Hello,

We hire out lifting and site equipment to building and forestry contractors in the hills. Many of their sites have no road, and the last kilometre is done on foot. We want a folding electric cargo quadcopter for our fleet, 120 a year. Hirers will knock it about, so worn parts must be cheap to change.

It carries 30 kg for 20 minutes (0.33 h) on one charge and flies at 15 m/s. Our generators are sized for an average of 11 kW in loaded flight, and our chargers for 66.6 V lithium packs. Ready to fly with batteries it should weigh 60 kg. Our flight permit ends at 100 kg at take-off. It works in rain and dust, with electronics to IP65.

It travels in a van, so folded it must fit within 1.4 m long, 1.4 m wide and 1.35 m high. Clearings are small: open, with its rotors turning, it may take 3.6 m each way. Two people set it up and change batteries without tools. Some will be new to it, so it must refuse to fly if anything that folds isn't locked.

Our crates and nets hang by four lugs or loops up to 20 mm wide, with eyes for 8 mm pins, set 180 mm apart lengthwise and 300 mm across. Crates are up to 450 mm long, 500 mm wide and 400 mm high, and must hang clear while it stands on the ground. Fully loaded, it must survive a touchdown at 0.6 m/s.

We can pay about 15,000 euros per aircraft at the works, without batteries. The maker is a metal and plastics workshop. It can't lay up carbon fibre, and two fitters do all the assembly.

Regards,
Fleet purchasing

**Design reasoning**

**1. What 100 kg asks of each corner**

I size for the permit's 100 kg. In hover each rotor lifts 100 × 9.81 / 4 = 245 N. Gusts and climbs get 2.2 times that, 540 N. On a 767 mm front arm this is 414 N·m at the hinge, and 379 N·m on a 701 mm rear arm. For a touchdown on two feet first I allow twice the weight, about 1,000 N a foot.

**2. Rotors as large as the van allows**

Large discs save power. The 3.6 m clearing would admit discs of about 1.74 m, but on these hinges their arms fold to more than 1.4 m long. I take discs of 1.42 m with axes 1,530 mm apart fore and aft, which leaves 109 mm between the tips.

- Ideal hover power is 245^1.5 / √(2 × 1.225 × 1.59) = 1.94 kW a rotor. With 75 % rotor and 87 % drive efficiency, four take about 11.9 kW.
- At about 1,650 rpm that is 15 N·m a shaft. A direct-drive outrunner gives 18 N·m rated and 35 N·m peak. A geared motor would be smaller, but adds a gearbox to service.
- Two sealed 6004 bearings carry each rotor.

**3. Four arms beside one body**

Arms folding in one plane would cross on each flank. Arms folding down would meet the landing gear. So the front hinge axes lean by 9°: a front arm swings back 135°, rises about 15° and passes the rear hinge some 140 mm higher. The rear arms then swing 116° forward beneath. The front pair folds first.

Each arm turns on a hardened 12 mm pin between two 4 mm plates of 7075, whose middles are 84 mm apart. The 414 N·m becomes 4.9 kN in the plane of each plate, where it is stiff.

The arm is a bought carbon tube, 60 × 56 mm. At the front socket's mouth it sees 540 × 605 / 5,110 = 64 MPa. The same tube in aluminium would weigh about 0.3 kg more per arm.

**4. A half-locked arm must not fly**

A screwed collar can be left half tight. A sprung plunger is either in or out. Its rounded 10 mm bolt rides on the socket as the arm opens, then drops into a slot 10.2 mm wide. Peak motor torque loads a front bolt with 35 N·m / 67 mm = 520 N. Rubber bumpers on the stop posts take up the play. A second plunger holds each arm folded.

One switch closes in the bolt's last 1.5 mm, and a reed switch closes only near the arm's open position. All eight lie in series, and the motors can't be armed until every one is closed.

**5. A frame without lay-up**

A carbon frame would be lighter, but the maker can't lay one up and the price rules out buying it. Two 80 × 40 × 1.5 mm box beams in 6061 run fore and aft, joined by channels and the four hinge plates. The battery tray is riveted between the beams and closed by two bulkheads, so the room for the packs also resists twist. This costs mass.

**6. Energy two people can lift**

Twenty minutes at 11.9 kW takes 4.0 kWh. One 36 Ah pack at 66.6 V holds 2.4 kWh, too little. Two hold 4.8 kWh and weigh about 9.5 kg each. They drop into guided bays, find floating contacts and are held by quarter-turn levers. The hatch has two quarter-turn fasteners. A metal channel under each spreads its hold to the hatch's sides against the wind.

**7. Blades that hirers will break**

Carbon blades would be stiffer, but eight per aircraft plus spares strain the price. Moulded PA6-GF30 blades serve 480 of each hand a year. Each pivots on its own bolt and folds a quarter turn either way, so it stows without tools. The section is full in front and thin behind, which brings its mass forward against flutter.

**8. Standing over a crate**

The payload rails end 559 mm above the ground and the cross braces reach about 105 mm. That leaves some 450 mm for a 400 mm crate. Each lug hangs on a ball lock pin through both walls of a rail, so there is no open hook.

The gear is two bent loops of 40 × 1.5 mm tube. A 1,000 N load at mid-foot gives at most 1,000 × 177 / 1,683 = 105 MPa at the outer bend. Worn rubber feet slide off along the tube once their loop is taken off the frame and that leg's socket is drawn off.

**9. Power across a hinge**

For each arm, two 10 mm² leads and a signal cable run inside the beam to a sealed plug, then through a slack loop into the arm. As the arm folds, the loop pays out onto a 34 mm guide round the pin. A rubber bung grips the leads in the tube, so no pull reaches the motor controller.

**Making, at 120 a year**

- Large covers: ASA thermoformed at 1.2 mm. Tools are cheap; walls must lean, and edges are trimmed afterwards.
- Small housings, collars and blades: injection moulded, with draft and even walls.
- Hinge shrouds, camera parts, cable guides and the terminal shelf: sintered PA12, for undercuts without a tool.
- Hinge and hub plates: laser-cut 7075. Hinge holes are reamed after bending, in one jig.
- Tray, bulkheads, guides, deck and rails: folded 5052. Tabs in slots locate the welded pieces.
- Beams and gear tube: sawn or bent 6061, drilled in jigs.
- Sockets, motor bases and bells: turned, then milled. Motor shafts: turned and ground.
- Bought: motor sets, controllers, packs, tubes, plungers, connectors, radars, radio and flight controller.

**Assembly and service**

1. Dowel and screw the side beams to the lower hinge plates, with the crossbeams set between them.
2. Fit the avionics deck, stop posts, and the shelf with its bus bars.
3. Screw the welded tray up to the crossbeams and rivet it to the side beams; hang the belly and payload rails.
4. Screw on the landing gear.
5. Fit the flank housings and the upper hinge plates.
6. Slide each finished arm into its fork, pin it, fit its plungers and connect its plug.
7. Fit nose and tail, and test without blades.
8. Fit blades, packs and hatch.

An arm leaves by one plug, one pin and its plungers, and in front its reed switch, once its covers are off. A blade leaves by its rotor's two blade bolts and the upper hub plate.

**Check against the brief**

- 30 kg payload: the drive lifts it in calculation; to be tested in flight.
- 20 minutes: met in calculation with new packs, using about 76 % of the charge. Packs worn to 80 % of their capacity would be 95 % used, so it isn't shown for them: their maker must help set when they retire.
- 11 kW: not shown; the sum gives about 10.9 kW fully loaded at sea level. Packs of 46 Ah, 11.8 kg each, would bring the aircraft to 99 kg and about 12 kW. In the same case, of which an estimated 1 kg stays, the 36 Ah packs save 2 × 10.8 × 10 / 46 = 4.7 kg, and 11.9 × 0.943^1.5 gives 10.9 kW. That is barely inside, on guessed efficiencies, so the power must be measured in flight. Thinner air at 1,000 m makes it 11.4 kW, and some 2.5 kg would have to come off: how high are the buyer's sites? Full thrust draws 540 / 2 = 270 A from each pack; they are ordered for a peak of 350 A, which must be checked at this size.
- 15 m/s: to be tested. A side wind at that speed may lift the hatch's rear corner by an estimated 20 mm, leaving about 50 mm to the blades. A third fastener near that edge must hold it down; it isn't in the model yet.
- 66.6 V packs: met.
- 60 kg ready to fly: missed; the estimate is 64 kg, the price of the metal frame: would the buyer accept that?
- 100 kg at take-off: about 94 kg by estimate; every aircraft must be weighed.
- IP65: met by rating for most of the bought electronics: the flight controller, packs and plugs are sealed, and the radio, the three antennas and the gimbal motor are bought to IP65. The motor controllers and both converters are bought potted. The hub board has only the covers over it, so it is potted too and its own plugs are sealed. None of these potted parts carries a maker's rating, and all must be tested under a water jet. The battery sockets, bus bars and motor windings have neither rating nor seal: the sockets need a lip seal, the bars an insulating coat and the windings potting.
- Folded size: met, 1,240 × 1,235 × 1,185 mm against 1,400 × 1,400 × 1,350.
- Open size: met, about 3,180 × 2,950 mm against 3,600 each way.
- Set-up and battery change without tools: met. Handling by two people: to be tested.
- No flight unlocked: met for the four arms, since the reed switches open 8° (rear) and 12° (front) from home, and an unseated bolt can't close its switch before 10° and 17°; missed for the blades, which have no lock or switch and are swung out by spinning. Each blade needs a catch that locks it open and releases by hand, and each motor controller a sensor beside the bell that reads the passing catches at idle and bars take-off until both are home; the hub must be balanced anew.
- Lugs and crate: met, with 21 mm between a rail's walls and 8 mm pins 180 × 300 mm apart, as long as the tallest crate hangs no more than about 50 mm below the rails.
- Touchdown at 0.6 m/s: to be tested, with sideways drift.
- Worn parts cheap to change: not costed; blades and feet need only hand tools.
- 15,000 euros: not costed; quotes and fitting hours must be added up before release. Moulded blades, formed covers and a stock-tube frame serve it.
- 120 a year: the processes suit it; fitting time is to be tested.

Two risks remain mine. Blade flutter is estimated near 2,850 rpm in warm, damp nylon, against 2,400 rpm at most, and must be proved by spinning. The motor controllers are set to cap the speed at 2,400 rpm, since 40 rpm/V × 76 V would let an unloaded rotor reach 3,040. The frame's twist lies near an estimated 9 Hz, which the flight control must be tuned around.

The blade catches and their sensors still have to be designed. The model that follows doesn't have them, and they hold up its release.

design.py (build123d, millimetres) builds the pieces and their assembly, and ends with product, the parts list, where each made piece names the folder of its shop programs. Its other words: bodies: what moves as one, the first standing still; joins: how the copies of a body hold; joints: a tree, each at 0 in the pose drawn; stops: copies that meet at the end of a range; cables: drawn only; order: each copy with the way it comes from, and how far; show: about six seconds of the product at work; bends: pressed aside as the other moves; carries: the load of its use; yearly: how many are made in a year; spec: the ratings, loads, sizes and flows of such a product; drives: what moves each axis; tools: tool points with their payload; balances: it walks, flies, swims or balances. Part 1 of 5:

FILE: design.py
"""Folding cargo quadcopter for 30 kg. The nose points to -x, the left side is -y, the soles stand on z = 0."""

import math
from collections import namedtuple
from functools import cache

from build123d import *


SIDES = (-1, 1)  # left, right
X, Y, Z = Vector(1, 0, 0), Vector(0, 1, 0), Vector(0, 0, 1)
ON_FLOOR = (Align.CENTER, Align.CENTER, Align.MIN)
Bore = namedtuple("Bore", "at way d depth")  # a round hole: its mouth, its direction into the piece, its size

# ---- Axes
ARM_Z = 808
MOTOR_X, FRONT_MOTOR_Y, REAR_MOTOR_Y = 765, 835, 880
FRONT_X, REAR_X = -150, 330  # the crossbeams
FRONT_PIN_X, FRONT_Y, REAR_Y = -184, 334, 330  # the fold hinges; the rear ones lie in line with their crossbeam
FRONT_ARM, REAR_ARM = math.hypot(MOTOR_X + FRONT_PIN_X, FRONT_MOTOR_Y - FRONT_Y), math.hypot(MOTOR_X - REAR_X, REAR_MOTOR_Y - REAR_Y)
FRONT_ANGLE = math.degrees(math.atan2(FRONT_MOTOR_Y - FRONT_Y, -MOTOR_X - FRONT_PIN_X))
REAR_ANGLE = math.degrees(math.atan2(REAR_MOTOR_Y - REAR_Y, MOTOR_X - REAR_X))
FRONT_FOLD, REAR_FOLD, BLADE_FOLD = 135, 116, 90  # the front arms fold back along the body, and the rear ones forward beneath them
EAR_LEAN, EAR_BEND, EAR_R = 9, 17, 20  # the front forks are bent down 17 behind their pins, so that the arms rise as they fold
ROTOR_ANGLES = (-45, 39, 49, -45)
ROTOR_HANDS = (-1, 1, 1, -1)  # 1 turns anticlockwise, seen from above
CAMERA_AT = Vector(-444, 0, 517)

# ---- Frame
CLEAR = {2.5: 2.9, 3: 3.4, 3.5: 4, 4: 4.5, 5: 5.5, 6: 6.6, 8: 8.1}  # holes that screws pass through
CLINCH_HOLE = {3: 4.2, 4: 5.4, 5: 6.4}
BEAM_H, BEAM_W, BEAM_WALL, BEAM_Y = 80, 40, 1.5, 205  # stock box tube; BEAM_Y is its outer face
BEAM_FROM, BEAM_TO, BEAM_MITRE = -360, 690, 40
BEAM_LOW, BEAM_TOP, BOLT_Y, BAY_HALF = ARM_Z - BEAM_H / 2, ARM_Z + BEAM_H / 2, BEAM_Y - BEAM_W / 2, BEAM_Y - BEAM_W
BEAM_WINDOW_XS, BEAM_WINDOW_D, ACCESS_D = (-322, 470, 540, 610), 50, 10  # in the inner wall, as are the holes that a driver and a finger pass
RIVET_NUT_HOLE, RIVET_NUT_SINK = {4: 6, 5: 7}, 0.9
CROSS_W, CROSS_WALL, CROSS_BOLTS, CROSS_BOLT_X = 30, 2, (-135, -45, 45, 135), 1  # stock channel
YOKE_T, STRAP = 4, 32  # a yoke spans the body and carries one cheek of two hinges; STRAP is half its width
YOKE_LOW, YOKE_TOP = BEAM_LOW - YOKE_T, BEAM_TOP + YOKE_T
SIDE_BOLTS, DOWEL_X, DOWEL_L = (-46, 2, 50), -22, 8  # along the side beam, from the crossbeam; the dowels bring both cheeks of a hinge in line
CROSS_GROMMET_Z, GROMMET_D, LEAD_GROMMET_D, SMALL_GROMMET_D = 826, 30, 25, 12
LOOM_X, GUARD_LEAD_X, GUARD_LEAD_Z, GUARD_LEAD_Y = -262, 346, 792, 243  # where the thin cables enter a side beam, and where those of a lock guard leave it and drop
RECEPTACLE_XS, RECEPTACLE_D, RECEPTACLE_BODY, ARM_PLUG_END = (-207, 385), 25, (34, 16), 44  # for a front and a rear arm; the body lies inside the beam
STANDOFF_H, HATCH_POST, CAP_POST_XS, PANEL_D = 40, (-32, 160), (545, 642), 16
LATCH_XS, LATCH_KNOBS, LATCH_STUD, LATCH_BAR, KEEPER_W = (-174, 205), (14, 31), 6, 15, 30  # the hatch's quarter-turn fasteners
LATCH_SLOT = (LATCH_BAR + 3, LATCH_STUD + 2.5)  # passes a T head
# The tray, its two bulkheads and the side beams make a box that takes the twist of yawing.
TRAY_T, TRAY_R, TRAY_Z, TRAY_TOP, TRAY_FROM, TRAY_TO, TRAY_STEP_X = 1.5, 2, 590, 798, -120, 219, -86
RIVET_D, RIVET_Z, RIVET_XS = 4.8, 779, (-56, -22, 8, 42, 76, 110, 144, 178)
BULKHEAD_T, BULKHEAD_HALF, BULKHEAD_REACH = 1.2, 150, 14  # the flange's half width, and how far it runs past the crossbeam's middle
GUIDE_LOW, GUIDE_FOOT, GUIDE_TOP, GUIDE_FLARE = 730, 25, 846, (2.5, 10)
TAB_W, TAB_PLAY, GUIDE_TAB_Z = 12, 0.3, 744  # tabs in slots set the bulkheads in the tray, and the guides in the bulkheads, for welding
RAIL_Y, RAIL_W, RAIL_H, RAIL_WALL, RAIL_FROM, RAIL_TO, RAIL_BOLTS = 150, 25, 30, 2, -130, 210, (-74, -34, 36, 106, 146)
RAIL_PIN_XS, RAIL_PIN_Z, RAIL_PIN_D = (-54, 126), -19, 8  # the payload's four lugs or strap loops, 20 wide, hang on these pins
RAIL_WASHER_D, RAIL_WASHER_T = 15, 1.2  # DIN 9021 M5, as thick as the belly
DECK_T, DECK_R, DECK_TAB, DECK_TAB_XS, DECK_SCREW_Z, DECK_GROMMET_X = 2, 2, 38, (-345, -250), 788, -202
CONTROLLER_X, HUB_X, UNIT_X, UNIT_Y, FLIGHT_CONVERTER_X = -362, -270, -335, 122, -262  # flight controller, hub board, converters and radio on the deck
CONTROLLER_HOLES = [(a * 24, b * 42) for a in SIDES for b in SIDES]
UNIT_HOLES = [(0, -25), (0, 25)]
HUB_L, HUB_W, HUB_T, HUB_LIFT, HUB_PITCH = 156, 100, 1.6, 8 - DECK_T, 20
HUB_ROWS = {-38: ("radar left", "front left", "rear left", "payload", "rear right", "front right", "radar right"),
            -14: ("front left lock", "rear left lock", "pack left", "switches right", "pack right", "rear right lock", "front right lock"),
            38: ("radio", "light left", "camera", "controller", "lamp", "gimbal", "light right")}
HUB_PLUGS = {name: (HUB_PITCH * (k - 3), row) for row, names in HUB_ROWS.items() for k, name in enumerate(names)} | {"flight converter": (70, 1), "converter": (70, 20), "switches left": (-68, 10)}
HUB_HOLES = [*((a * (HUB_L / 2 - 5), b * (HUB_W / 2 - 5)) for a in SIDES for b in SIDES), *((0, b * 26) for b in SIDES)]

# ---- Supply
PACK_L, PACK_W, PACK_H, PACK_X, PACK_PLAY, PACK_FOOT, PACK_RECESS, PACK_PLUG_TO = 324, 130, 266, 50, 2, 28, 3, 292
PAD, PAD_SQUEEZE = (20, 110, 3), 1  # the foam rubber that the retainers press a pack onto
PACK_Y, PACK_Z = BAY_HALF - TRAY_T - PACK_PLAY - PACK_W / 2, TRAY_Z + TRAY_T + PAD[2] - PAD_SQUEEZE
BAY_XS, PACK_TOP = [PACK_X + end * (PACK_L / 2 + PACK_PLAY) for end in SIDES], PACK_Z + PACK_H
RETAINER_X, RETAINER_REACH = 22, 34  # from a crossbeam toward the bay
SHELF_FROM, SHELF_HALF, SHELF_Z, SHELF_T, SHELF_TOP = 220, 148, 790, 4, 807
SHELF_SCREWS = [(side * y, z) for side in SIDES for y, z in ((40, 802), (120, 802), (80, 780))]  # two rows, since a pack is pulled as well as pushed
BAR_XS, BAR_W, BAR_T, BAR_HALF, STUD_Y, LEAD_LIFT = (236, 268), 20, 2.5, 147, 138, 5  # plus and minus
SOCKET_H, SOCKET_EYE, SOCKET_L, SOCKET_W = 24, 27, 58, 44
COVER_Z, COVER_T, COVER_L, COVER_W, COVER_SCREW_Y = 805, 1.5, 72, 320, 30
FUSE_X, FUSE_Y, FUSE_L, FUSE_EAR = 192, 7, 40, 12.5

# ---- Fold hinge
TUBE_D, TUBE_WALL, TUBE_FROM, TUBE_PAST = 60, 2, 72, 54  # the tube starts 72 from the hinge and ends 54 past the motor
PIN_D, PIN_PLAY, PIN_HEAD_D, PIN_HEAD, PIN_THREAD, PIN_NECK, PIN_TIP, PIN_WASHER_T = 12, 0.03, 22, 4, 8, (6, 2.5), 15, 4
BUSH_D, BUSH_L, BUSH_FLANGE_D, BUSH_FLANGE, BUSH_LEAD = 14, 12, 20, 1, 1  # sold oversize for a seat of 14 H7
SOCKET_D, SOCKET_HEAD, SLEEVE_D, SOCKET_END, SOCKET_BAND, SOCKET_RAMP, FRONT_BAND_END = 80, 22, 66, 162, 24, 14, 117
SOCKET_BORES, FRONT_SOCKET_BORE, SOCKET_SLOT, SLOT_TO, SLOT_R = (54, 58, TUBE_D + 0.1), 51, 46, 26, 12  # the cables enter by the slot
HINGE_FLOAT, LOCK_FLAT = 0.3, 39
SOCKET_FLAT = (BEAM_H - HINGE_FLOAT) / 2 - BUSH_FLANGE
CROSS_BOLT_R, FRONT_BOLT_R = 102, 138
LOCK_R, LOCK_D, LOCK_THREAD, LOCK_TRAVEL, LOCK_LEAD, LOCK_REACH, LOCK_SWITCH = 150, 10.2, 16, 8, 0.5, 30, 34  # the plunger's thread reaches 30, and its switch is 34 long
LOCK_SLOT, LOCK_NOSE = 3, 1.5  # the bolt's slot is 3 longer than wide; its rounded tip rides up the socket's round as the arm opens
REED_D, REED_L, REED_LEAD, MAGNET_D, MAGNET_L = 8, 30, 9.7, 6, 6  # the switch that finds an arm open, the straight run of its lead, and its magnet
FRONT_LOCK_R, FRONT_LOCK_Z, FRONT_STOW_R, FRONT_STOW_D, FRONT_STOW_Z = 67, -25, 50, 13, 781.5  # where the plungers' bodies end
POST_D, POST_ALONG, POST_TAP, POST_DRILL, BUMPER_D, BUMPER_L, BUMPER_SQUEEZE = 12, 42, 14, 18, 18, 34, 0.3
POST_ASIDE = (SLEEVE_D + BUMPER_D) / 2 - BUMPER_SQUEEZE  # the rubber yields until the bolt drops in, and then takes up its play
POST_R, POST_ANGLE = math.hypot(POST_ALONG, POST_ASIDE), math.degrees(math.atan2(POST_ASIDE, POST_ALONG))
WEAR_SLEEVE_BORE, WEAR_SLEEVE_L, WEAR_RIB = TUBE_D - 1.2, 43, 5
CAP_SLEEVE_D, CAP_FLOOR = 8, 3  # a post's screw bears on a sleeve as long as the hinge cap's floor is thick
LEAD_R, LEAD_GUIDE_D, LEAD_GUIDE_WALL, LEAD_LEAVES, BUNG_T, BUNG_SQUEEZE = 21, 34, 2, 12, 5, 0.8  # an arm's leads bend at 21 and leave their guide at 12 deg to the arm
LEAD_BOWS = {True: (8, -42.5), False: (8, -42)}  # the middle of their slack loop, from the right front and the right rear pin
ARM_LEADS = [(6.5, "black rubber", -6, (8, 8)), (6.5, "red rubber", 0.8, (-8, 8)), (4, "grey rubber", 6.4, (0, 17))]  # diameter, colour, height in the loop, and hole in the bung

# ---- Drive, heights from the arm's centre line
CLAMP_X, CLAMP_T, CLAMP_W, CLAMP_H, CLAMP_EAR, CLAMP_GAP, CLAMP_BOLT_Y = 40, 12, 94, 38, 14, 0.3, 39
PLUG_D, PLUG_BORE, PLUG_WAIST_D, PLUG_LAND, PLUG_FLANGE = TUBE_D - 2 * TUBE_WALL - 0.1, 51, 53, 18, 1.5  # backs the tube under both clamps
BASE_D, BASE_T, BASE_WINDOW_D, BASE_WINDOW_R = 126, 8, 66, 66
TOWER_D, TOWER_FOOT_D, TOWER_TOP, TOWER_LIP_D = 50, 54, 101, 37
BEARING_BORE, BEARING_D, BEARING_W, BEARING_ZS, WAVE_ROOM = 20, 42, 12, (48, 86), 2  # 6004
BORE_GROOVE, SHAFT_GROOVE = (44.5, 1.85), (19, 1.3)  # DIN 472 and DIN 471
STATOR_D, STATOR_BORE, STATOR_YOKE, STATOR_Z, STACK, RING_D, RING_BORE = 172, 134, 5, 76, 18, 186, 173.4
TEETH, TOOTH_W, TOOTH_L, COIL_R, COIL_L, COIL_T = 36, 5.5, 14, 78.5, 11, 2.2
BELL_D, BELL_LOW, BELL_STEP, BELL_TOP, BELL_WEB, BELL_BOSS_D, HUB_Z = 190, 58, 112, 120, 117, 52, 131
BELL_VENTS, BELL_VENT_D, BELL_VENT_R = 6, 44, 57
SHAFT_LOW, SHAFT_BORE, SHAFT_COLLAR_D, SHAFT_FLANGE_D, SHAFT_FLANGE_T = 42, 14, 26, 48, 5
HUB_SCREWS = [(a * 12.5, b * 12.5) for a in SIDES for b in SIDES]
ESC_X, ESC_TOP, ESC_SCREW_Y, ESC_EAR_Y, FIN_H, FIN_T, FIN_PITCH = 58, 20, 22, 55, 13, 1.2, 4
ESC_FOOT = [(-6, 48), (60, 48), (80, 28)]  # the right half of the heat sink, which is the pod's lower step
PIVOT_R, ROOT_D, ROOT_H, LOWER_PLATE_T, UPPER_PLATE_T, WASHER_T = 67, 56, 26, 6, 4, 1
SLEEVE_OD, STOP_R, STOP_D, ROOT_FLOAT = 12, 17, 5, 0.2
ROOT_BOSS_DS = (23, 18)  # the boss round the sleeve, below and above the web: lift shifts the blade's pull onto its lower end
DISC_SPRING_OD, DISC_SPRING_T, DISC_SPRING_H, SPRING_ROOM, SHIM_T = 25, 0.7, 1.6, 1.15, 0.5  # DIN 2093 C 25, pressed half flat: 515 N
BLADE_Z = HUB_Z + LOWER_PLATE_T + WASHER_T + ROOT_H / 2
# From the pivot: station, leading edge (y, z), trailing edge (y, z), thickness. 56 x 22 inch, so that the discs clear each other
BLADE_ROWS = [(20, 21, 0, -21, 0, 4.8), (42, 24, 2, -28, -2, 4.8), (80, 33, 9, -50, -13, 5.2), (135, 41, 15, -68, -25, 6.4), (210, 41, 15, -67, -18, 6.6),
              (320, 37, 14, -55, -7, 6.6), (440, 30, 13, -42, 0, 6.5), (545, 20, 12, -33, 4, 6), (610, 5, 11, -31, 6.5, 4.4), (643, -18, 9, -31, 7.6, 2.6)]
# Shares of the chord and of the thickness. Full in its front half and thin behind, the blade is stiff in twist and nose-heavy: it is free of flutter to 2,800 rpm even when warm and damp.
BLADE_SECTION = [(0, 0), (0.03, 0.65), (0.12, 0.96), (0.28, 1), (0.45, 0.86), (0.6, 0.38), (0.8, 0.06), (1, 0)]
BLADE_LAND, BLADE_CAMBER, NECK_RIBS, NECK_RIB_T, NECK_RIB_H, NECK_RIB_TO = 1.1, 0.04, (-STOP_R, -6, 6, STOP_R), 2.6, 24, 150
POD_TOP, POD_SEAM, POD_FLOOR, POD_BACK, POD_SEAT = 56, 34, -47, -88, 3
POD_VENTS, POD_VENT_D = [(x, 18 * (k - 2)) for x in (-20, -62) for k in range(5)], 10  # the motor draws its air here
NECK_TO, COLLAR_TO, COLLAR_D, COLLAR_BORE, LUG_D, LUG_Z, SLIT = -114, -156, 108, TUBE_D + 0.1, 36, 64, 3
NECK = [(26, -44), (46, -20), (46, 30), (33, 53)]  # the right half of its section
POD_SIDES = [((POD_BACK, 0), (-1, 0), 0.02, 0.02), ((POD_BACK, 50), (-1, 1), 0.04, 0.4), ((0, 104), (0, 1), 0.1, 0.45),
             ((103, 45), (1, 1), 0.14, 0.64), ((103, 0), (1, 0), 0.06, 0.42)]  # a point of the seam, the way out, the lean below and above
POD_BOWL = [*(((*at, POD_SEAM), (*way, -lean)) for at, way, lean, _ in POD_SIDES), ((0, 99, -14), (0, 1, -1.1)), ((99, 43, -16), (1, 1, -0.95)), ((100, 0, -12), (1, 0, -0.35)),
            ((0, 0, POD_FLOOR), (0, 0, -1)), ((0, 0, POD_TOP), (0, 0, 1))]
POD_CROWN = [*(((*at, POD_SEAM), (*way, lean)) for at, way, _, lean in POD_SIDES), ((0, 0, POD_TOP + 10), (0, 0, 1)), ((0, 0, POD_SEAM - 10), (0, 0, -1))]

# ---- Landing gear: half a loop from the leg's top to the arch, x from the gear's middle
GEAR_X, LEG_D, LEG_WALL, LEG_BEND = 135, 40, 1.5, 80
FOOT_D, FOOT_ROOT_D, FOOT_BORE, FOOT_L, FOOT_RIBS, FOOT_X = 66, 57, LEG_D - 1.2, 104, 6, 375
LEG_DRAIN_D, LEG_DRAIN_X = 4, FOOT_X + FOOT_L / 2 + 7  # lets rain out of the tube's underside beside each foot
LEG_PLATE, LEG_PLATE_T, LEG_PITCH = 76, 8, 56
LOOP = [Vector(283, 250, YOKE_LOW - LEG_PLATE_T), Vector(545, 380, 230), Vector(508, 430, FOOT_D / 2), Vector(272, 430, FOOT_D / 2), Vector(165, 403, 155)]
LEG_WAY, SLOPE_WAY = (LOOP[1] - LOOP[0]).normalized(), (LOOP[4] - LOOP[3]).normalized()
LEG_LEAN = math.degrees(math.acos(-LEG_WAY.Z))
LEG_SLEEVE_D, LEG_SLEEVE_WALL, LEG_SLEEVE_L, LEG_SHORT, LEG_BOLT_AT = 45, 2.3, 160, 13, 90
BRACE_D, BRACE_WALL, BRACE_AT, BRACE_SEAT, TEE_END, TEE_SCREW_AT, TEE_D, TEE_L = 30, 1, LOOP[3] + SLOPE_WAY * 69, 40, 72, 59, 37, 56
TEE_WALL, TEE_CHEEK, TEE_BEAD_D, TEE_BEAD_L = 3.5, 10, 41, 7

# ---- Shells: each facet is a point and its outward direction, and has a twin across the middle
SHELL = 1.2
NOSE_FRAME, TAIL_FRAME = Location((-210, 0, 651), (0, -7, 0)), Location((745, 0, 762), (0, 30, 0))  # the planes that they are trimmed to
NOSE_SIDE, NOSE_SHOULDER, NOSE_TOP = ((-215, 248, 780), (-0.06, 1, 0)), ((-215, 248, 850), (-0.16, 1, 0.95)), ((-240, 0, 896), (-0.18, 0, 1))
RIDGE_TOP, RIDGE_SIDE = ((-341, 0, 896), (-0.18, 0, 1)), ((-341, 72, 896), (-0.32, 1, 0.85))
NOSE_CHEEKS = [((-446, 0, 750), (-1, 0, 0)), ((-445, 88, 750), (-1, 0.25, 0)), ((-412, 220, 750), (-0.42, 1, 0)), NOSE_SIDE,
               ((-445, 88, 770), (-1, 0.22, 0.2)), ((-439, 88, 800), (-1, 0.18, 0.55)), ((-426, 88, 824), (-0.9, 0.12, 1)), ((-400, 88, 847), (-0.5, 0.06, 1)), ((-362, 88, 866), (-0.3, 0.03, 1)), NOSE_TOP,
               ((-412, 220, 806), (-0.42, 1, 0.4)), NOSE_SHOULDER,
               ((-445, 88, 690), (-1, 0.25, -0.45)), ((-412, 220, 690), (-0.42, 1, -0.35)), ((-215, 248, 696), (-0.06, 1, -0.3)), ((-420, 0, 645), (-0.9, 0, -1)), ((-120, 0, 0), (1, 0, 0))]
NOSE_RIDGE = [((-487, 0, 689), (-1, 0, 0.18)), ((-467, 0, 800), (-1, 0, 0.42)), ((-444, 0, 855), (-0.4, 0, 1)), RIDGE_TOP,
              ((-487, 60, 689), (-0.67, 1, 0.15)), ((-467, 56, 800), (-0.72, 1, 0.38)), ((-444, 45, 855), (-0.63, 0.9, 1)), RIDGE_SIDE, ((-440, 100, 700), (-0.15, 1, 0)),
              ((-487, 0, 689), (-1, 0, -0.38)), ((-480, 0, 670), (-1, 0, -0.9)), ((-487, 60, 689), (-0.67, 1, -0.25)), ((-400, 0, 590), (0, 0, -1)), ((-130, 0, 0), (1, 0, 0))]
CHIN_ROOF = ((-480, 0, 672), (0.27, 0, 1))
NOSE_NOTCH = [CHIN_ROOF, ((-480, 41, 660), (0.05, 1, 0.1)), ((-540, 0, 0), (-1, 0, 0)), ((0, 0, 560), (0, 0, -1))]
HATCH_FROM, HATCH_TO, HATCH_RIM, HATCH_Z, SPINE_Z = -262, 568, YOKE_TOP + 4, YOKE_TOP + STANDOFF_H + SHELL, 910
BOW_Z, BOW_W, BOW_H, BOW_T, BOW_HALF, BOW_POST_D = HATCH_Z - SHELL, 40, 15, 1, 195, 14  # a channel across the hatch under each fastener
RADIO_POST_X, VISOR_TO, GASKET_W, GASKET_T, GASKET_ROOM = -305, -228, 12, 3, 2  # the hatch's front laps over the nose on a foam strip
VISOR_ENDS = [((HATCH_FROM - 30, 0, HATCH_Z), (-1, 0, 0.2)), ((VISOR_TO, 0, HATCH_Z), (1, 0, 0.3)), ((0, 0, 820), (0, 0, -1))]
HATCH_ENDS = [((VISOR_TO - 10, 0, HATCH_Z), (-1, 0, 0.05)), ((HATCH_TO + 30, 0, HATCH_Z), (1, 0, 0.2)), ((0, 0, 800), (0, 0, -1))]
HATCH_ROOF = [((0, 0, HATCH_Z), (0, 0, 1)), ((0, 244, HATCH_RIM), (0, 1, 0.5)), ((-233, 200, HATCH_Z), (-0.1, 0.9, 1)), *HATCH_ENDS]
HATCH_SPINE = [((0, 0, SPINE_Z), (0, 0, 1)), ((0, 90, SPINE_Z), (0, 1, 0.9)), ((330, 0, SPINE_Z), (0.11, 0, 1)), ((250, 90, SPINE_Z), (0.14, 1, 0.9)),
               ((VISOR_TO - 7, 0, HATCH_Z), (-1, 0, 0.05)), ((540, 0, 0), (1, 0, 0)), ((0, 0, 868), (0, 0, -1))]
HATCH_BROW = [((0, 251, HATCH_RIM), (0, 1, 0.1)), ((240, 0, 890), (-0.5, 0, 1)), ((262, 0, 890), (0.9, 0, 1)), ((0, 0, 889), (0, 0, 1)), ((0, 0, 810), (0, 0, -1))]
HATCH_RIB = [((0, 250, HATCH_RIM), (0, 1, 0.35)), ((36, 0, 899), (-1, 0, 0.5)), ((72, 0, 899), (0.4, 0, 1)), ((0, 0, 900), (0, 0, 1)), ((0, 0, 815), (0, 0, -1))]
CAP_Z, ANTENNA_X, ANTENNA_Y, ANTENNA_STUD = BEAM_TOP + STANDOFF_H + SHELL, 600, 182, 12
TAIL_SLOPE, SWITCH_X, SWITCH_Y = ((662, 0, CAP_Z), (0.85, 0, 1)), 722, 24  # both switches stand on the slope, where no blade reaches
TAIL_FACETS = [((0, 0, CAP_Z), (0, 0, 1)), ((0, 226, 800), (0, 1, 0.1)), TAIL_SLOPE, ((748, 0, 800), (1, 0, 0.12)),
               ((700, 221, 830), (0.6, 1, 0.75)), ((440, 0, 0), (-1, 0, 0)), ((0, 0, 700), (0, 0, -1))]
BELLY_Z, BELLY_RIM = TRAY_Z - SHELL, 761
BELLY_SIDE = ((0, 204, BELLY_RIM), (0, 1, -0.1))
BELLY_HULL = [((0, 0, BELLY_Z), (0, 0, -1)), BELLY_SIDE, ((0, 189, 612), (0, 1, -0.7)), ((-308, 0, 640), (-1, 0, -0.08)), ((-308, 115, 640), (-0.8, 1, -0.14)),
              ((-175, 0, BELLY_Z), (-0.15, 0, -1)), ((560, 0, BELLY_Z), (0.8, 0, -1)), ((736, 0, BELLY_RIM), (1, 0, -0.1)), ((736, 165, BELLY_RIM), (0.5, 1, -0.2)), ((0, 0, 830), (0, 0, 1))]
BELLY_KEEL = [((0, 0, 560), (0, 0, -1)), ((0, 208, BELLY_RIM), (0, 1, -0.05)), ((0, 200, 590), (0, 1, -0.9)), ((242, 0, 560), (-1, 0, -0.6)), ((232, 0, 600), (-1, 0, -0.06)),
              ((335, 0, 560), (0.25, 0, -1)), ((470, 0, 600), (1, 0, -0.06)), ((0, 0, 820), (0, 0, 1))]
BELLY_RECESS = [((0, 186, 690), (0, -1, 0.04)), ((0, 186, 712), (0, -0.7, 1)), ((120, 186, 712), (0.3, -0.7, 1)), ((4, 186, 650), (-1, -0.5, 0.05)), ((216, 186, 650), (1, -0.3, 0.05)),
                ((0, 260, 0), (0, 1, 0)), ((0, 0, 540), (0, 0, -1))]  # the sunk panel in the right flank
BELLY_VENT_XS, BELLY_VENT_Z, BELLY_VENT_D, PAYLOAD_PLUG_X = (-125, -92, -59), 650, 22, -148

# ---- Housings
WALL, DRAFT, PILOT, BOSS_D = 1.8, 0.01, 2.7, 7.5  # moulded walls, their lean, and the hole and boss for a 3.5 tapping screw
DRUM_D, DRUM_LOW, SKIRT_LOW, DRUM_SCREW_R, DRUM_SCREWS = 210, 675, 597, 68, (28, 128, 240)
DRUM_BAND_W, DRUM_BAND_ANGLE = 16, 195  # the upright band on its forward side
SHROUD_D, SHROUD_LOW, SHROUD_TOP, SHROUD_TAB, SHROUD_GAP, SHROUD_WINDOW = 154, 772, 846, 3, (142, 268), (124, 200)
GUARD_W, GUARD_LOW, GUARD_STEP, GUARD_END, GUARD_SCREWS = 72, 680, 226, 270, (117, 181)
VENT_Y, VENT_TO, VENT_LOW, VENT_TOP, VENT_SCREWS, FLANK_SCREW_Z = 290, -20, 582, 754, (-72, -40), 788
VENT_SLOTS, VENT_SLOT_X, VENT_PITCH, VENT_SLOT = 6, -140, 19, (10, 60)
RADAR_X, RADAR_Y, RADAR_D, RADAR_LOW, RADAR_TOP, RADAR_SCREWS, RADAR_CABLE_Z = 42, 266, 112, 725, 824, (-16, 16), 806
BALL_D, BALL_FLAT, FORK_Y, FORK_T, GIMBAL_SCREW_R, CHIN_SCREWS = 60, 22, 34, 4, 7, [(-452, -18), (-452, 18), (-400, -18), (-400, 18)]


# ---- Helpers
def facing(at, way):
    """The place of a screw, nut or washer at a point, with its own z along way."""
    return Plane(Vector(at), z_dir=Vector(way)).location


def point(place, *at):
    return (place * Pos(*at)).position


def heading(place, way):
    return point(place, *way) - place.position


def polar(r, angle, about=(0, 0)):
    return (about[0] + r * math.cos(math.radians(angle)), about[1] + r * math.sin(math.radians(angle)))


def drill(bores):
    """Cuts holes in the part that is being built."""
    add([Solid.make_cylinder(b.d / 2, b.depth, Plane(Vector(b.at), z_dir=Vector(b.way))) for b in bores], mode=Mode.SUBTRACT)


def block(x, y, z, mode=Mode.ADD):
    """A box between two values on each axis, in the part that is being built."""
    with Locations((sum(x) / 2, sum(y) / 2, sum(z) / 2)):
        Box(abs(x[1] - x[0]), abs(y[1] - y[0]), abs(z[1] - z[0]), mode=mode)


def disc(d, low, top, at=(0, 0), mode=Mode.ADD):
    with Locations((*at, low)):
        Cylinder(d / 2, top - low, align=ON_FLOOR, mode=mode)


def drafted(d, tip, root):
    """The profile of a boss or pocket that is d across at its tip and widens toward its root."""
    return [(0, tip), (d, tip), (d + 2 * DRAFT * abs(root - tip), root), (0, root)]


def tapered(plane, corners, length, lean=DRAFT):
    """A prism from a plane that narrows as it goes, or widens if lean is negative."""
    with BuildPart() as prism:
        with BuildSketch(plane):
            Polygon(*corners, align=None)
        extrude(amount=length, dir=plane.z_dir, taper=math.degrees(math.atan(lean)))
    return prism.part


def oblong(u, v):
    return [(u[0], v[0]), (u[1], v[0]), (u[1], v[1]), (u[0], v[1])]


def turned(profile):
    """A body of revolution about z through (diameter, z) points."""
    with BuildPart() as body:
        with BuildSketch(Plane.XZ):
            with BuildLine():
                Polyline([(d / 2, z) for d, z in profile], close=True)
            make_face()
        revolve(axis=Axis.Z)
    return body.part


def ring(bore, d, low, top):
    return turned([(bore, low), (d, low), (d, top), (bore, top)])


def faceted(facets, inset, blend, frame=Location(), twins=SIDES):
    """The body inside all facets, its edges blended, and its skin moved in by inset."""
    with BuildPart() as body:
        Box(4000, 4000, 4000)
        for at, way in facets:
            for side in twins if way[1] else (1,):
                out = Vector(way[0], side * way[1], way[2]).normalized()
                split(bisect_by=Plane(frame.inverse() * facing(Vector(at[0], side * at[1], at[2]) - out * blend, out)), keep=Keep.BOTTOM)
        offset(amount=blend - inset, kind=Kind.ARC)
    return body.part


def meet(facet, at, way, inset=0.0):
    """Where a line meets a facet on the right side, and the facet's direction."""
    out = Vector(facet[1]).normalized()
    return Vector(at) + way * (((Vector(facet[0]) - Vector(at)).dot(out) - inset) / way.dot(out)), out


def across(v, side):
    return Vector(v.X, side * v.Y, v.Z)


def through_shell(seats, frame=Location()):
    """Holes through a shell, from (point outside, direction outward, diameter)."""
    back = frame.inverse()
    return [Bore(point(back, *(Vector(at) + out * 2)), -heading(back, out), d, SHELL + 5) for at, out, d in seats]


def mirrored(part):
    with BuildPart() as twin:
        add(part.mirror(Plane.XZ))
    return twin.part


# ---- Places. Corners count front left, front right, rear left, rear right.
Corner = namedtuple("Corner", "name side front hinge fork length fold turn")  # hinge: x along the arm; fork: z along the pin; turn: the way it folds about z
LEAN = Rot(0, EAR_LEAN, 0)
FRONT_FORKS = [Location((FRONT_PIN_X, side * FRONT_Y, ARM_Z), side * FRONT_ANGLE) * Pos(-EAR_BEND, 0, 0) * LEAN * Pos(EAR_BEND, 0, 0) for side in SIDES]
REAR_FORKS = [Location((REAR_X, side * REAR_Y, ARM_Z), side * REAR_ANGLE) for side in SIDES]
CORNERS = [*(Corner(f"front {hand}", side, True, fork * LEAN.inverse(), fork, FRONT_ARM, FRONT_FOLD, -side) for hand, side, fork in zip(("left", "right"), SIDES, FRONT_FORKS)),
           *(Corner(f"rear {hand}", side, False, fork, fork, REAR_ARM, REAR_FOLD, side) for hand, side, fork in zip(("left", "right"), SIDES, REAR_FORKS))]
HINGES, FORKS = [c.hinge for c in CORNERS], [c.fork for c in CORNERS]
PODS = [c.hinge * Pos(c.length, 0, 0) for c in CORNERS]
ROTORS = [Location(pod.position, angle) for pod, angle in zip(PODS, ROTOR_ANGLES)]
PIVOTS = [rotor * Rot(0, 0, turn) * Pos(PIVOT_R, 0, 0) for rotor in ROTORS for turn in (0, 180)]


def folded(c):
    """An arm's fork frame when it is folded."""
    return c.fork * Rot(0, 0, c.turn * c.fold)


def fold_post(c):
    along = heading(folded(c) * c.fork.inverse() * c.hinge, X)
    return Plane((c.fork.position.X, c.fork.position.Y, BEAM_LOW), x_dir=(along.X, along.Y, 0), z_dir=Z).location * Pos(POST_ALONG, c.turn * POST_ASIDE, 0)


def stow_lock(c):
    hole = point(folded(c), FRONT_STOW_R, 0, FRONT_LOCK_Z + 3) if c.front else point(folded(c), LOCK_R, 0, 0)
    return facing((hole.X, hole.Y, FRONT_STOW_Z if c.front else BEAM_LOW), -Z)


# One plunger locks an arm open and a second locks it folded. Their places are the ends of their bodies, with z toward the knob.
LOCKS = [c.fork * facing((FRONT_LOCK_R, 0, FRONT_LOCK_Z) if c.front else (LOCK_R, 0, -BEAM_H / 2), -Z) for c in CORNERS]
STOWS = [stow_lock(c) for c in CORNERS]
# From the pin: how far along the arm a reed switch and its magnet lie, and the heights of the magnet's seat and of the switch's face.
REED_SEATS = {True: (37, -25, -36), False: (62, -31, -BEAM_H / 2)}
REEDS = [c.fork * facing((REED_SEATS[c.front][0], 0, REED_SEATS[c.front][2]), -Z) for c in CORNERS]
DOWELS = [(x + DOWEL_X, side * BOLT_Y) for x in (FRONT_X, REAR_X) for side in SIDES]
POSTS = [place for c in CORNERS for place in (c.fork * Pos(POST_ALONG, -c.turn * POST_ASIDE, -BEAM_H / 2), fold_post(c))]
SIDE_BOLT_XS = [x + along for x in (FRONT_X, REAR_X) for along in SIDE_BOLTS]
BEAM_SEATS = [*((x, -1) for x in (*SIDE_BOLT_XS, *DECK_TAB_XS)), *((x, 1) for x in SIDE_BOLT_XS)]  # x, and lower or upper wall
CROSS_SEATS = [(y, up) for y in CROSS_BOLTS for up in SIDES]
YOKE_BOLTS = [*((x, side * BOLT_Y) for x in SIDE_BOLT_XS for side in SIDES), *((x + CROSS_BOLT_X, y) for x in (REAR_X, FRONT_X) for y in CROSS_BOLTS)]
HATCH_POSTS = [(x + HATCH_POST[0], side * HATCH_POST[1]) for x in (FRONT_X, REAR_X) for side in SIDES]
LOOPS = [Location((GEAR_X, 0, 0), 180), Location((GEAR_X, 0, 0))]
GEAR_CORNERS = [(end, side) for end in SIDES for side in SIDES]


def geared(v, end, side, shift=GEAR_X):
    return Vector(shift + end * v.X, side * v.Y, v.Z)


LEG_TOPS = [geared(LOOP[0], *c) for c in GEAR_CORNERS]
LEG_SLEEVES = [Plane(top, x_dir=geared(LEG_WAY, *c, 0), z_dir=geared(LEG_WAY, *c, 0).cross(Z)).location for top, c in zip(LEG_TOPS, GEAR_CORNERS)]
LEG_SCREWS = [(top.X + a * LEG_PITCH / 2, top.Y + b * LEG_PITCH / 2) for top in LEG_TOPS for a in SIDES for b in SIDES]
TEES = [Plane(geared(BRACE_AT, *c), x_dir=geared(SLOPE_WAY, *c, 0), z_dir=geared(SLOPE_WAY, *c, 0).cross(Y * -c[1])).location for c in GEAR_CORNERS]
TEE_WAY = Vector(-SLOPE_WAY.Y, math.sqrt(1 - SLOPE_WAY.Y**2), 0)  # the brace's direction in its tee
BRACES = [Plane((GEAR_X + end * BRACE_AT.X, 0, BRACE_AT.Z), x_dir=heading(tee, Z), z_dir=Y).location for end, tee in zip(SIDES, TEES[::2])]
NOSE_SEATS = [[across(v, side) for v in meet(NOSE_SIDE, (x, 0, DECK_SCREW_Z), Y)] for side in SIDES for x in DECK_TAB_XS]
CHIN_SEATS = [meet(CHIN_ROOF, (x, y, 0), Z) for x, y in CHIN_SCREWS]
CHIN_CABLE = meet(CHIN_ROOF, (-425, 0, 0), Z)
DECK_Z = YOKE_LOW - DECK_T
DECK_BOLTS = [(x, side * BOLT_Y) for side in SIDES for x in DECK_TAB_XS]
HUB_BOARD = Location((HUB_X, 0, YOKE_LOW + HUB_LIFT), 90)
BAR_TOP = SHELF_Z + BAR_T
LEAD_Z = BAR_TOP + LEAD_LIFT
SOCKET_SCREWS = [(x, side * PACK_Y + way * SOCKET_EYE) for side in SIDES for x, way in zip(BAR_XS, SIDES)]
BAR_SCREWS = [(x, side * PACK_Y - way * SOCKET_EYE) for side in SIDES for x, way in zip(BAR_XS, SIDES)]
STUDS = [(x, side * STUD_Y) for side in SIDES for x in BAR_XS]
SOCKET_X = sum(BAR_XS) / 2
COVER_SCREWS, FUSE_SCREWS = [(SOCKET_X, side * COVER_SCREW_Y) for side in SIDES], [(FUSE_X, side * (FUSE_Y + FUSE_EAR)) for side in SIDES]
BARS = [Location((x, 0, SHELF_Z), turn) for x, turn in zip(BAR_XS, (0, 180))]
RADARS = [Location((RADAR_X, side * RADAR_Y, 0), 90 * side) for side in SIDES]
ANTENNAS = [Pos(ANTENNA_X, -ANTENNA_Y, CAP_Z), Pos(ANTENNA_X, ANTENNA_Y, CAP_Z), facing(*meet(RIDGE_TOP, (RADIO_POST_X, 0, 0), Z))]
SWITCHES = [facing(*meet(TAIL_SLOPE, (SWITCH_X, side * SWITCH_Y, 0), Z)) for side in SIDES]  # main and arming
LATCHES = [Pos(x, 0, SPINE_Z) for x in LATCH_XS]
RETAINERS = [Location((x - end * RETAINER_X, side * PACK_Y, YOKE_TOP), 90 + 90 * end) for side in SIDES for x, end in zip((FRONT_X, REAR_X), SIDES)]
RECEPTACLES = [facing((RECEPTACLE_XS[not c.front], c.side * BEAM_Y, ARM_Z), Y * c.side) for c in CORNERS]
CAMERA = Pos(CAMERA_AT)


# ---- Shells
@cache
def nose_body(inset):
    with BuildPart() as body:
        add(faceted(NOSE_CHEEKS, inset, 12, NOSE_FRAME))
        add(faceted(NOSE_RIDGE, inset, 5, NOSE_FRAME))
        add(faceted(NOSE_NOTCH, -inset, 5, NOSE_FRAME), mode=Mode.SUBTRACT)
        fillet(body.edges(Select.NEW).filter_by(lambda edge: edge.center().X < -200), 3 - inset)
    return body.part


NOSE_HOLES = through_shell([*((at, out, CLEAR[4]) for at, out in NOSE_SEATS), *((at, -out, CLEAR[3.5]) for at, out in CHIN_SEATS), (CHIN_CABLE[0], -CHIN_CABLE[1], 14),
                            (ANTENNAS[2].position, heading(ANTENNAS[2], Z), ANTENNA_STUD + 0.5)], NOSE_FRAME)


@cache
def make_nose_shell():
    with BuildPart() as nose:
        add(nose_body(0))
        add(nose_body(SHELL), mode=Mode.SUBTRACT)
        block((-400, 0), (-300, 300), (0, 400), Mode.INTERSECT)
        drill(NOSE_HOLES)
    return nose.part


@cache
def nose_crest(inset):
    """The rear of the nose's top, which the hatch's visor follows."""
    with BuildPart() as body:
        add(faceted([NOSE_TOP, NOSE_SHOULDER, NOSE_SIDE, *VISOR_ENDS], inset, 12))
        add(faceted([RIDGE_TOP, RIDGE_SIDE, *((tuple(Vector(at) - Vector(way)), way) for at, way in VISOR_ENDS)], inset, 5))
    return body.part


@cache
def hatch_body(inset):
    with BuildPart() as body:
        for facets, blend in ((HATCH_ROOF, 10), (HATCH_SPINE, 8), (HATCH_BROW, 7), (HATCH_RIB, 6)):
            add(faceted(facets, inset, blend))
        add(nose_crest(inset - SHELL - GASKET_ROOM))
    return body.part


HATCH_HOLES = through_shell([(place.position, Z, PANEL_D + 0.5) for place in LATCHES])


@cache
def make_hatch_gasket():
    with BuildPart() as gasket:
        add(nose_crest(-GASKET_ROOM))
        add(nose_crest(GASKET_T - GASKET_ROOM), mode=Mode.SUBTRACT)
        block((HATCH_FROM + 3, HATCH_FROM + 3 + GASKET_W), (-300, 300), (HATCH_RIM, 1000), Mode.INTERSECT)
    return gasket.part


@cache
def make_battery_hatch():
    with BuildPart() as hatch:
        add(hatch_body(0))
        add(hatch_body(SHELL), mode=Mode.SUBTRACT)
        block((HATCH_FROM, HATCH_TO), (-300, 300), (HATCH_RIM, 1000), Mode.INTERSECT)
        drill(HATCH_HOLES)
    return hatch.part


@cache
def tail_body(inset):
    return faceted(TAIL_FACETS, inset, 8, TAIL_FRAME)


TAIL_HOLES = through_shell([*(seat for s in SIDES for seat in (*(((x, s * BOLT_Y, CAP_Z), Z, CLEAR[4]) for x in CAP_POST_XS), ((ANTENNA_X, s * ANTENNA_Y, CAP_Z), Z, ANTENNA_STUD + 0.5))),
                            *((place.position, heading(place, Z), PANEL_D + 0.5) for place in SWITCHES)], TAIL_FRAME)


@cache
def make_tail_cap():
    with BuildPart() as cap:
        add(tail_body(0))
        add(tail_body(SHELL), mode=Mode.SUBTRACT)
        block((-250, 50), (-300, 300), (0, 200), Mode.INTERSECT)
        drill(TAIL_HOLES)
    return cap.part


@cache
def belly_body(inset):
    with BuildPart() as body:
        add(faceted(BELLY_HULL, inset, 9))
        add(faceted(BELLY_KEEL, inset, 7))
        fillet(body.edges(Select.NEW), 4 + inset)
        recess = faceted(BELLY_RECESS, -inset, 4, twins=(1,))
        add([recess, recess.mirror(Plane.XZ)], mode=Mode.SUBTRACT)
        fillet(body.edges(Select.NEW), 3 - inset)
    return body.part


BELLY_HOLES = through_shell([*(((x, side * RAIL_Y, BELLY_Z), -Z, RAIL_WASHER_D + 0.5) for x in RAIL_BOLTS for side in SIDES), ((PAYLOAD_PLUG_X, 0, BELLY_Z), -Z, PANEL_D + 0.5),
                             *((*(across(v, side) for v in meet(BELLY_SIDE, (x, 0, BELLY_VENT_Z), Y)), BELLY_VENT_D) for x in BELLY_VENT_XS for side in SIDES),
                             ((290, 0, 560), -Z, 6)])  # the last one drains the keel


@cache
def make_belly():
    with BuildPart() as belly:
        add(belly_body(0))
        add(belly_body(SHELL), mode=Mode.SUBTRACT)
        split(bisect_by=Plane.XY.offset(BELLY_RIM), keep=Keep.BOTTOM)
        drill(BELLY_HOLES)
    return belly.part


# ---- Housings
DRUM_FOOT_D, DRUM_BORE = DRUM_D - 1.7, DRUM_D - 4.5  # at its lower edge
DRUM_PILOTS = [Bore((*polar(DRUM_SCREW_R, a), YOKE_LOW), -Z, PILOT, 13) for a in DRUM_SCREWS]
DRUM_CABLE = Bore((*polar(DRUM_D / 2 + 1, REAR_ANGLE), 735), (*polar(-1, REAR_ANGLE), 0), SMALL_GROMMET_D, 6)


@cache
def drum_notch():
    """Room for the leg's plate."""
    leg = LEG_TOPS[3] - Vector(REAR_X, REAR_Y, 0)
    return tapered(Plane.XY.offset(712), oblong((leg.X - LEG_PLATE / 2 - 2, 115), (-115, leg.Y + LEG_PLATE / 2 + 2)), 60, -DRAFT)


@cache
def drum_moulding():
    """Hangs under the rear hinge; built about the hinge's axis."""
    with BuildPart() as drum:
        add(turned([(DRUM_BORE, DRUM_LOW), (DRUM_FOOT_D, DRUM_LOW), (DRUM_D, YOKE_LOW - 5), (DRUM_D + 5, YOKE_LOW - 3), (DRUM_D + 5, YOKE_LOW - 1), (DRUM_D + 3, YOKE_LOW),
                    (144, YOKE_LOW), (144, YOKE_LOW - WALL), (DRUM_BORE - 3.7, YOKE_LOW - WALL), (DRUM_BORE - 1.7, YOKE_LOW - WALL - 1)]))
        add(Rot(0, 0, DRUM_BAND_ANGLE) * tapered(Plane.XY.offset(DRUM_LOW), oblong((DRUM_FOOT_D / 2 - 0.8, DRUM_FOOT_D / 2 + 1.8), (-DRUM_BAND_W / 2, DRUM_BAND_W / 2)), YOKE_LOW - 2 - DRUM_LOW, -DRAFT))
        for pilot in DRUM_PILOTS:
            add(Pos(pilot.at) * turned(drafted(BOSS_D + 1, -13, -WALL)))
            add(Pos(pilot.at) * turned([(0, -WALL), (15, -WALL), (15, 0), (0, 0)]))
        add(drum_notch(), mode=Mode.SUBTRACT)
        drill([*DRUM_PILOTS, Bore((GUARD_LEAD_X - REAR_X, GUARD_LEAD_Y - REAR_Y, YOKE_LOW), -Z, 20, WALL)])
    return drum.part


@cache
def make_right_hinge_drum():
    with BuildPart() as drum:
        add(drum_moulding())
        drill([DRUM_CABLE])
    return drum.part


@cache
def skirt_body(inset):
    with BuildPart() as body:
        for z, r in ((DRUM_LOW, 101), (634, 92), (SKIRT_LOW + inset, 62)):
            with BuildSketch(Plane.XY.offset(z)):
                RegularPolygon(r - inset * 1.2, 8)
        loft(ruled=True)
    return body.part


@cache
def make_drum_skirt():
    """The drum's faceted floor. Its hole drains it, and lets a socket reach the hinge's nut."""
    with BuildPart() as skirt:
        add(skirt_body(0))
        disc(DRUM_FOOT_D, DRUM_LOW - WALL, DRUM_LOW)
        add(ring(DRUM_BORE - 2.8, DRUM_BORE - 0.3, DRUM_LOW, DRUM_LOW + 3))
        add(skirt_body(WALL), mode=Mode.SUBTRACT)
        drill([Bore((0, 0, SKIRT_LOW), Z, 32, WALL)])
    return skirt.part


@cache
def make_left_hinge_drum():
    return mirrored(make_right_hinge_drum())

@cache
def make_right_hinge_shroud():
    """Turns with the rear arm. Its open back passes the posts as the arm slides in, and the cables pass its window."""
    low, top, half = SHROUD_LOW - ARM_Z, SHROUD_TOP - ARM_Z, SLEEVE_D / 2
    with BuildPart() as shroud:
        add(turned([(SHROUD_D - 2 * WALL - 6, low), (SHROUD_D, low), (SHROUD_D, 16), (SHROUD_D - 3, 18), (SHROUD_D - 9, 20), (SHROUD_D - 9, 27), (SHROUD_D, 31), (SHROUD_D, top),
                    (SHROUD_D - 9 - 2 * WALL, top), (SHROUD_D - 9 - 2 * WALL, 18), (SHROUD_D - 2 * WALL, 14), (SHROUD_D - 2 * WALL, low + 3)]))
        for (start, end), reach in ((SHROUD_GAP, 40), (SHROUD_WINDOW, 14)):
            with BuildSketch():
                Polygon((0, 0), *(polar(150, start + (end - start) * k / 3) for k in range(4)), align=None)
            extrude(amount=reach, both=True, mode=Mode.SUBTRACT)
        for side in SIDES:
            block((66, CROSS_BOLT_R + 10), (side * half, side * (half + SHROUD_TAB)), (-12, 12))
        with BuildSketch(Plane.YZ.offset(40)):
            Circle(half + 0.3)
            Rectangle(2 * half + 0.6, 50, align=(Align.CENTER, Align.MAX))
        extrude(amount=38, mode=Mode.SUBTRACT)
        drill([Bore((CROSS_BOLT_R, -50, 0), Y, CLEAR[5], 100)])
    return shroud.part


@cache
def make_left_hinge_shroud():
    return mirrored(make_right_hinge_shroud())


CAP_SCREWS = [polar(POST_R, side * (REAR_FOLD / 2 + POST_ANGLE)) for side in SIDES]


@cache
def cap_wells():
    return [Pos(*at) * turned(drafted(11, CAP_FLOOR, 20)) for at in CAP_SCREWS]


CAP_INSIDE = [(0, 17.2), (48, 17.2), (118, 11.2), (SHROUD_D - 8, 8.2), (SHROUD_D - 2.2, 4.2), (SHROUD_D - 2, 0)]


@cache
def make_hinge_cap():
    with BuildPart() as cap:
        add(turned([(SHROUD_D + 2, 0), (SHROUD_D + 1.8, 5), (SHROUD_D - 6, 10), (120, 13), (50, 19), (0, 19), *CAP_INSIDE]))
        add([Pos(*at) * turned(drafted(14.4, 0, 12.1)) for at in CAP_SCREWS])
        add(cap_wells(), mode=Mode.SUBTRACT)
        drill([Bore((*at, 0), Z, CAP_SLEEVE_D + 0.2, CAP_FLOOR) for at in CAP_SCREWS])
    return cap.part


LIGHT = (16, 34, 52)  # the position light: depth, width, height
LIGHT_Z, GUARD_TOP, GUARD_RIM = 722 - ARM_Z, YOKE_LOW - ARM_Z, GUARD_LOW - ARM_Z
LIGHT_WINDOW = oblong((-LIGHT[1] / 2 - 0.1, LIGHT[1] / 2 + 0.1), (LIGHT_Z - LIGHT[2] / 2 - 0.1, LIGHT_Z + LIGHT[2] / 2 + 0.1))


@cache
def guard_body(inset):
    with BuildPart() as body:
        for half, top, end in ((GUARD_W / 2, GUARD_TOP, GUARD_STEP), (27, GUARD_TOP - 8, GUARD_END)):
            add(faceted([((0, 0, top), (0, 0, 1)), ((0, half, top), (0, 1, 2 * DRAFT)), ((end, 0, top), (1, 0, 2 * DRAFT)), ((end - 160, 0, 0), (-1, 0, 0)), ((0, 0, GUARD_RIM - 10), (0, 0, -1))], inset, 4))
    return body.part


@cache
def guard_clearance():
    """The drum that the guard butts against."""
    return tapered(Plane.XY.offset(GUARD_RIM - 20), [(0, 60), (0, -60), *(polar(DRUM_D / 2 + 2, angle) for angle in (-30, -10, 10, 30))], GUARD_TOP - GUARD_RIM + 21, -2.5 * DRAFT)


@cache
def make_lock_guard():
    """Shields the rear lock, whose knob stands out below, and holds the position light."""
    with BuildPart() as guard:
        add(guard_body(0))
        for x in (122, GUARD_STEP - 12):  # raised bands
            add(tapered(Plane.XY.offset(GUARD_RIM), oblong((x, x + 7), (-GUARD_W / 2 - 3.2, GUARD_W / 2 + 3.2)), GUARD_TOP - GUARD_RIM - 4, 1.5 * DRAFT))
        add(tapered(Plane.XY.offset(GUARD_RIM), oblong((126, GUARD_STEP - 8), (-GUARD_W / 2 - 3, GUARD_W / 2 + 3)), 7, 1.5 * DRAFT))  # the rim between them
        add(tapered(Plane.XY.offset(GUARD_RIM), oblong((GUARD_END - 12, GUARD_END - 5), (-30, 30)), GUARD_TOP - GUARD_RIM - 12, 1.5 * DRAFT))  # the light's frame
        add([guard_body(WALL), guard_clearance()], mode=Mode.SUBTRACT)
        split(bisect_by=Plane.XY.offset(GUARD_RIM), keep=Keep.TOP)
        add(tapered(Plane.YZ.offset(GUARD_END - 4), LIGHT_WINDOW, 10, -DRAFT), mode=Mode.SUBTRACT)
        drill([Bore((x, 0, GUARD_TOP), -Z, d, WALL) for x, d in (*((x, CLEAR[4]) for x in GUARD_SCREWS), (LOCK_R, 36))])
    return guard.part


VENT_RIM = Plane(sum(meet(BELLY_SIDE, (0, 0, 700), Y), Vector()), z_dir=BELLY_SIDE[1])  # 1 off the belly
VENT_TAB_T = 2.5


@cache
def vent_body(inset):
    """Its front follows the leg."""
    leg = geared(LEG_WAY, -1, 1, 0)
    behind = Vector(-leg.Z, 0, leg.X).normalized()
    front = LEG_TOPS[1] + behind * (LEG_SLEEVE_D / 2 + 4)
    corner = [((VENT_TO - 30 + x, VENT_Y - 30 + y, 0), (x, y, 0)) for x, y in (polar(30, 18 * k) for k in range(1, 5))]
    return faceted([((0, VENT_Y, 0), (0, 1, 0)), ((VENT_TO, VENT_Y - 30, 0), (1, 2 * DRAFT, 0)), *corner, ((0, BEAM_Y, VENT_TOP), (0, 2 * DRAFT, 1)), ((0, BEAM_Y, VENT_LOW), (0, 2 * DRAFT, -1)),
                    (tuple(front), (-behind.X, 2 * DRAFT, -behind.Z))], inset, 6)


@cache
def make_right_vent_housing():
    """Leads cooling air to the packs."""
    with BuildPart() as housing:
        add(vent_body(0))
        add(vent_body(WALL), mode=Mode.SUBTRACT)
        split(bisect_by=VENT_RIM, keep=Keep.TOP)
        block((VENT_SCREWS[0] - 11, VENT_SCREWS[1] + 11), (BEAM_Y, BEAM_Y + VENT_TAB_T), (VENT_TOP - 1, FLANK_SCREW_Z + 10))
        for x in VENT_SCREWS:
            add(facing((x, BEAM_Y, FLANK_SCREW_Z), Y) * turned(drafted(BOSS_D, 12, 1)))
        with BuildSketch(Plane.XZ.offset(-VENT_Y - 1)):
            with Locations((VENT_SLOT_X + VENT_PITCH * (VENT_SLOTS - 1) / 2, 636)):
                with GridLocations(VENT_PITCH, 1, VENT_SLOTS, 1):
                    RectangleRounded(*VENT_SLOT, 2)
        extrude(amount=12, mode=Mode.SUBTRACT)
        drill([Bore((x, BEAM_Y, FLANK_SCREW_Z), Y, PILOT, 12) for x in VENT_SCREWS])
    return housing.part


@cache
def make_left_vent_housing():
    return mirrored(make_right_vent_housing())


RADAR = (16, 70, 62)  # the radar module: depth, width, height
RADAR_BACK, RADAR_FLOOR, RADAR_MOUTH = BEAM_Y - RADAR_Y, RADAR_LOW + WALL, RADAR_D - 3.4
RADAR_OUTSIDE = [(0, RADAR_LOW), (RADAR_D - 24, RADAR_LOW), (RADAR_D - 17, RADAR_LOW + 4), (RADAR_D - 16, 744), (RADAR_D - 5, 745), (RADAR_D - 1.4, 749), (RADAR_D, RADAR_TOP - 7),
                 (RADAR_D + 2.8, RADAR_TOP - 5), (RADAR_D + 3, RADAR_TOP), (0, RADAR_TOP)]
RADAR_INSIDE = [(0, RADAR_FLOOR), (RADAR_D - 25.5, RADAR_FLOOR), (RADAR_D - 20.5, RADAR_LOW + 5), (RADAR_D - 19.5, 745.7), (RADAR_D - 7, 746.8), (RADAR_D - 5, 749.5), (RADAR_MOUTH, RADAR_TOP), (0, RADAR_TOP)]
RADAR_BORES = [*(Bore((RADAR_BACK, y, FLANK_SCREW_Z), X, PILOT, 11.5) for y in RADAR_SCREWS), Bore((RADAR_BACK, 0, RADAR_CABLE_Z), X, 8, 10)]


@cache
def radar_pocket():
    """The hollow of the drum's foot, about its two bosses."""
    with BuildPart() as pocket:
        add(tapered(Plane.YZ.offset(RADAR_BACK), oblong((-24, 24), (FLANK_SCREW_Z - 9, RADAR_TOP - 2)), 16, 2 * DRAFT))
        add([turned(RADAR_OUTSIDE), *(facing(b.at, X) * turned(drafted(BOSS_D, 0, 10)) for b in RADAR_BORES[:2])], mode=Mode.SUBTRACT)
    return pocket.part


@cache
def make_radar_drum():
    """Its +x looks outward; a foot at its back stands on the side beam."""
    with BuildPart() as drum:
        add(turned(RADAR_OUTSIDE))
        add(tapered(Plane.XY.offset(FLANK_SCREW_Z - 11), oblong((RADAR_BACK, -40), (-26, 26)), RADAR_TOP - FLANK_SCREW_Z + 11, -DRAFT))
        split(bisect_by=Plane.YZ.offset(RADAR_BACK), keep=Keep.TOP)
        add([turned(RADAR_INSIDE), radar_pocket()], mode=Mode.SUBTRACT)
        for x in (2.7, 4.1 + RADAR[0]):  # two ribs that locate the module
            block((x, x + 1.2), (-25, 25), (RADAR_LOW + 1, RADAR_FLOOR + 3))
        drill(RADAR_BORES)
    return drum.part


RADAR_CAP_INSIDE = [(0, 28.2), (75, 27.2), (92, 22.6), (94, 2), (94.1, 0), (RADAR_MOUTH - 3.4, 0), (RADAR_MOUTH - 3.3, -3)]


@cache
def make_radar_cap():
    d = RADAR_D - 6
    return turned([(RADAR_MOUTH - 0.2, -3), (RADAR_MOUTH - 0.2, 0), (d + 6, 0), (d + 6, 1.6), (d - 8, 2.6), (d - 8.4, 12), (d, 13), (d, 15.5), (d - 9, 17), (d - 10, 24), (d - 30, 29), (0, 30), *RADAR_CAP_INSIDE])


LAMP, LAMP_X, LAMP_Z = (16, 42, 34), -30, 84  # the forward lamp: depth, width, height; its face and its middle
GIMBAL_SCREWS = [(side * GIMBAL_SCREW_R, 0) for side in SIDES]
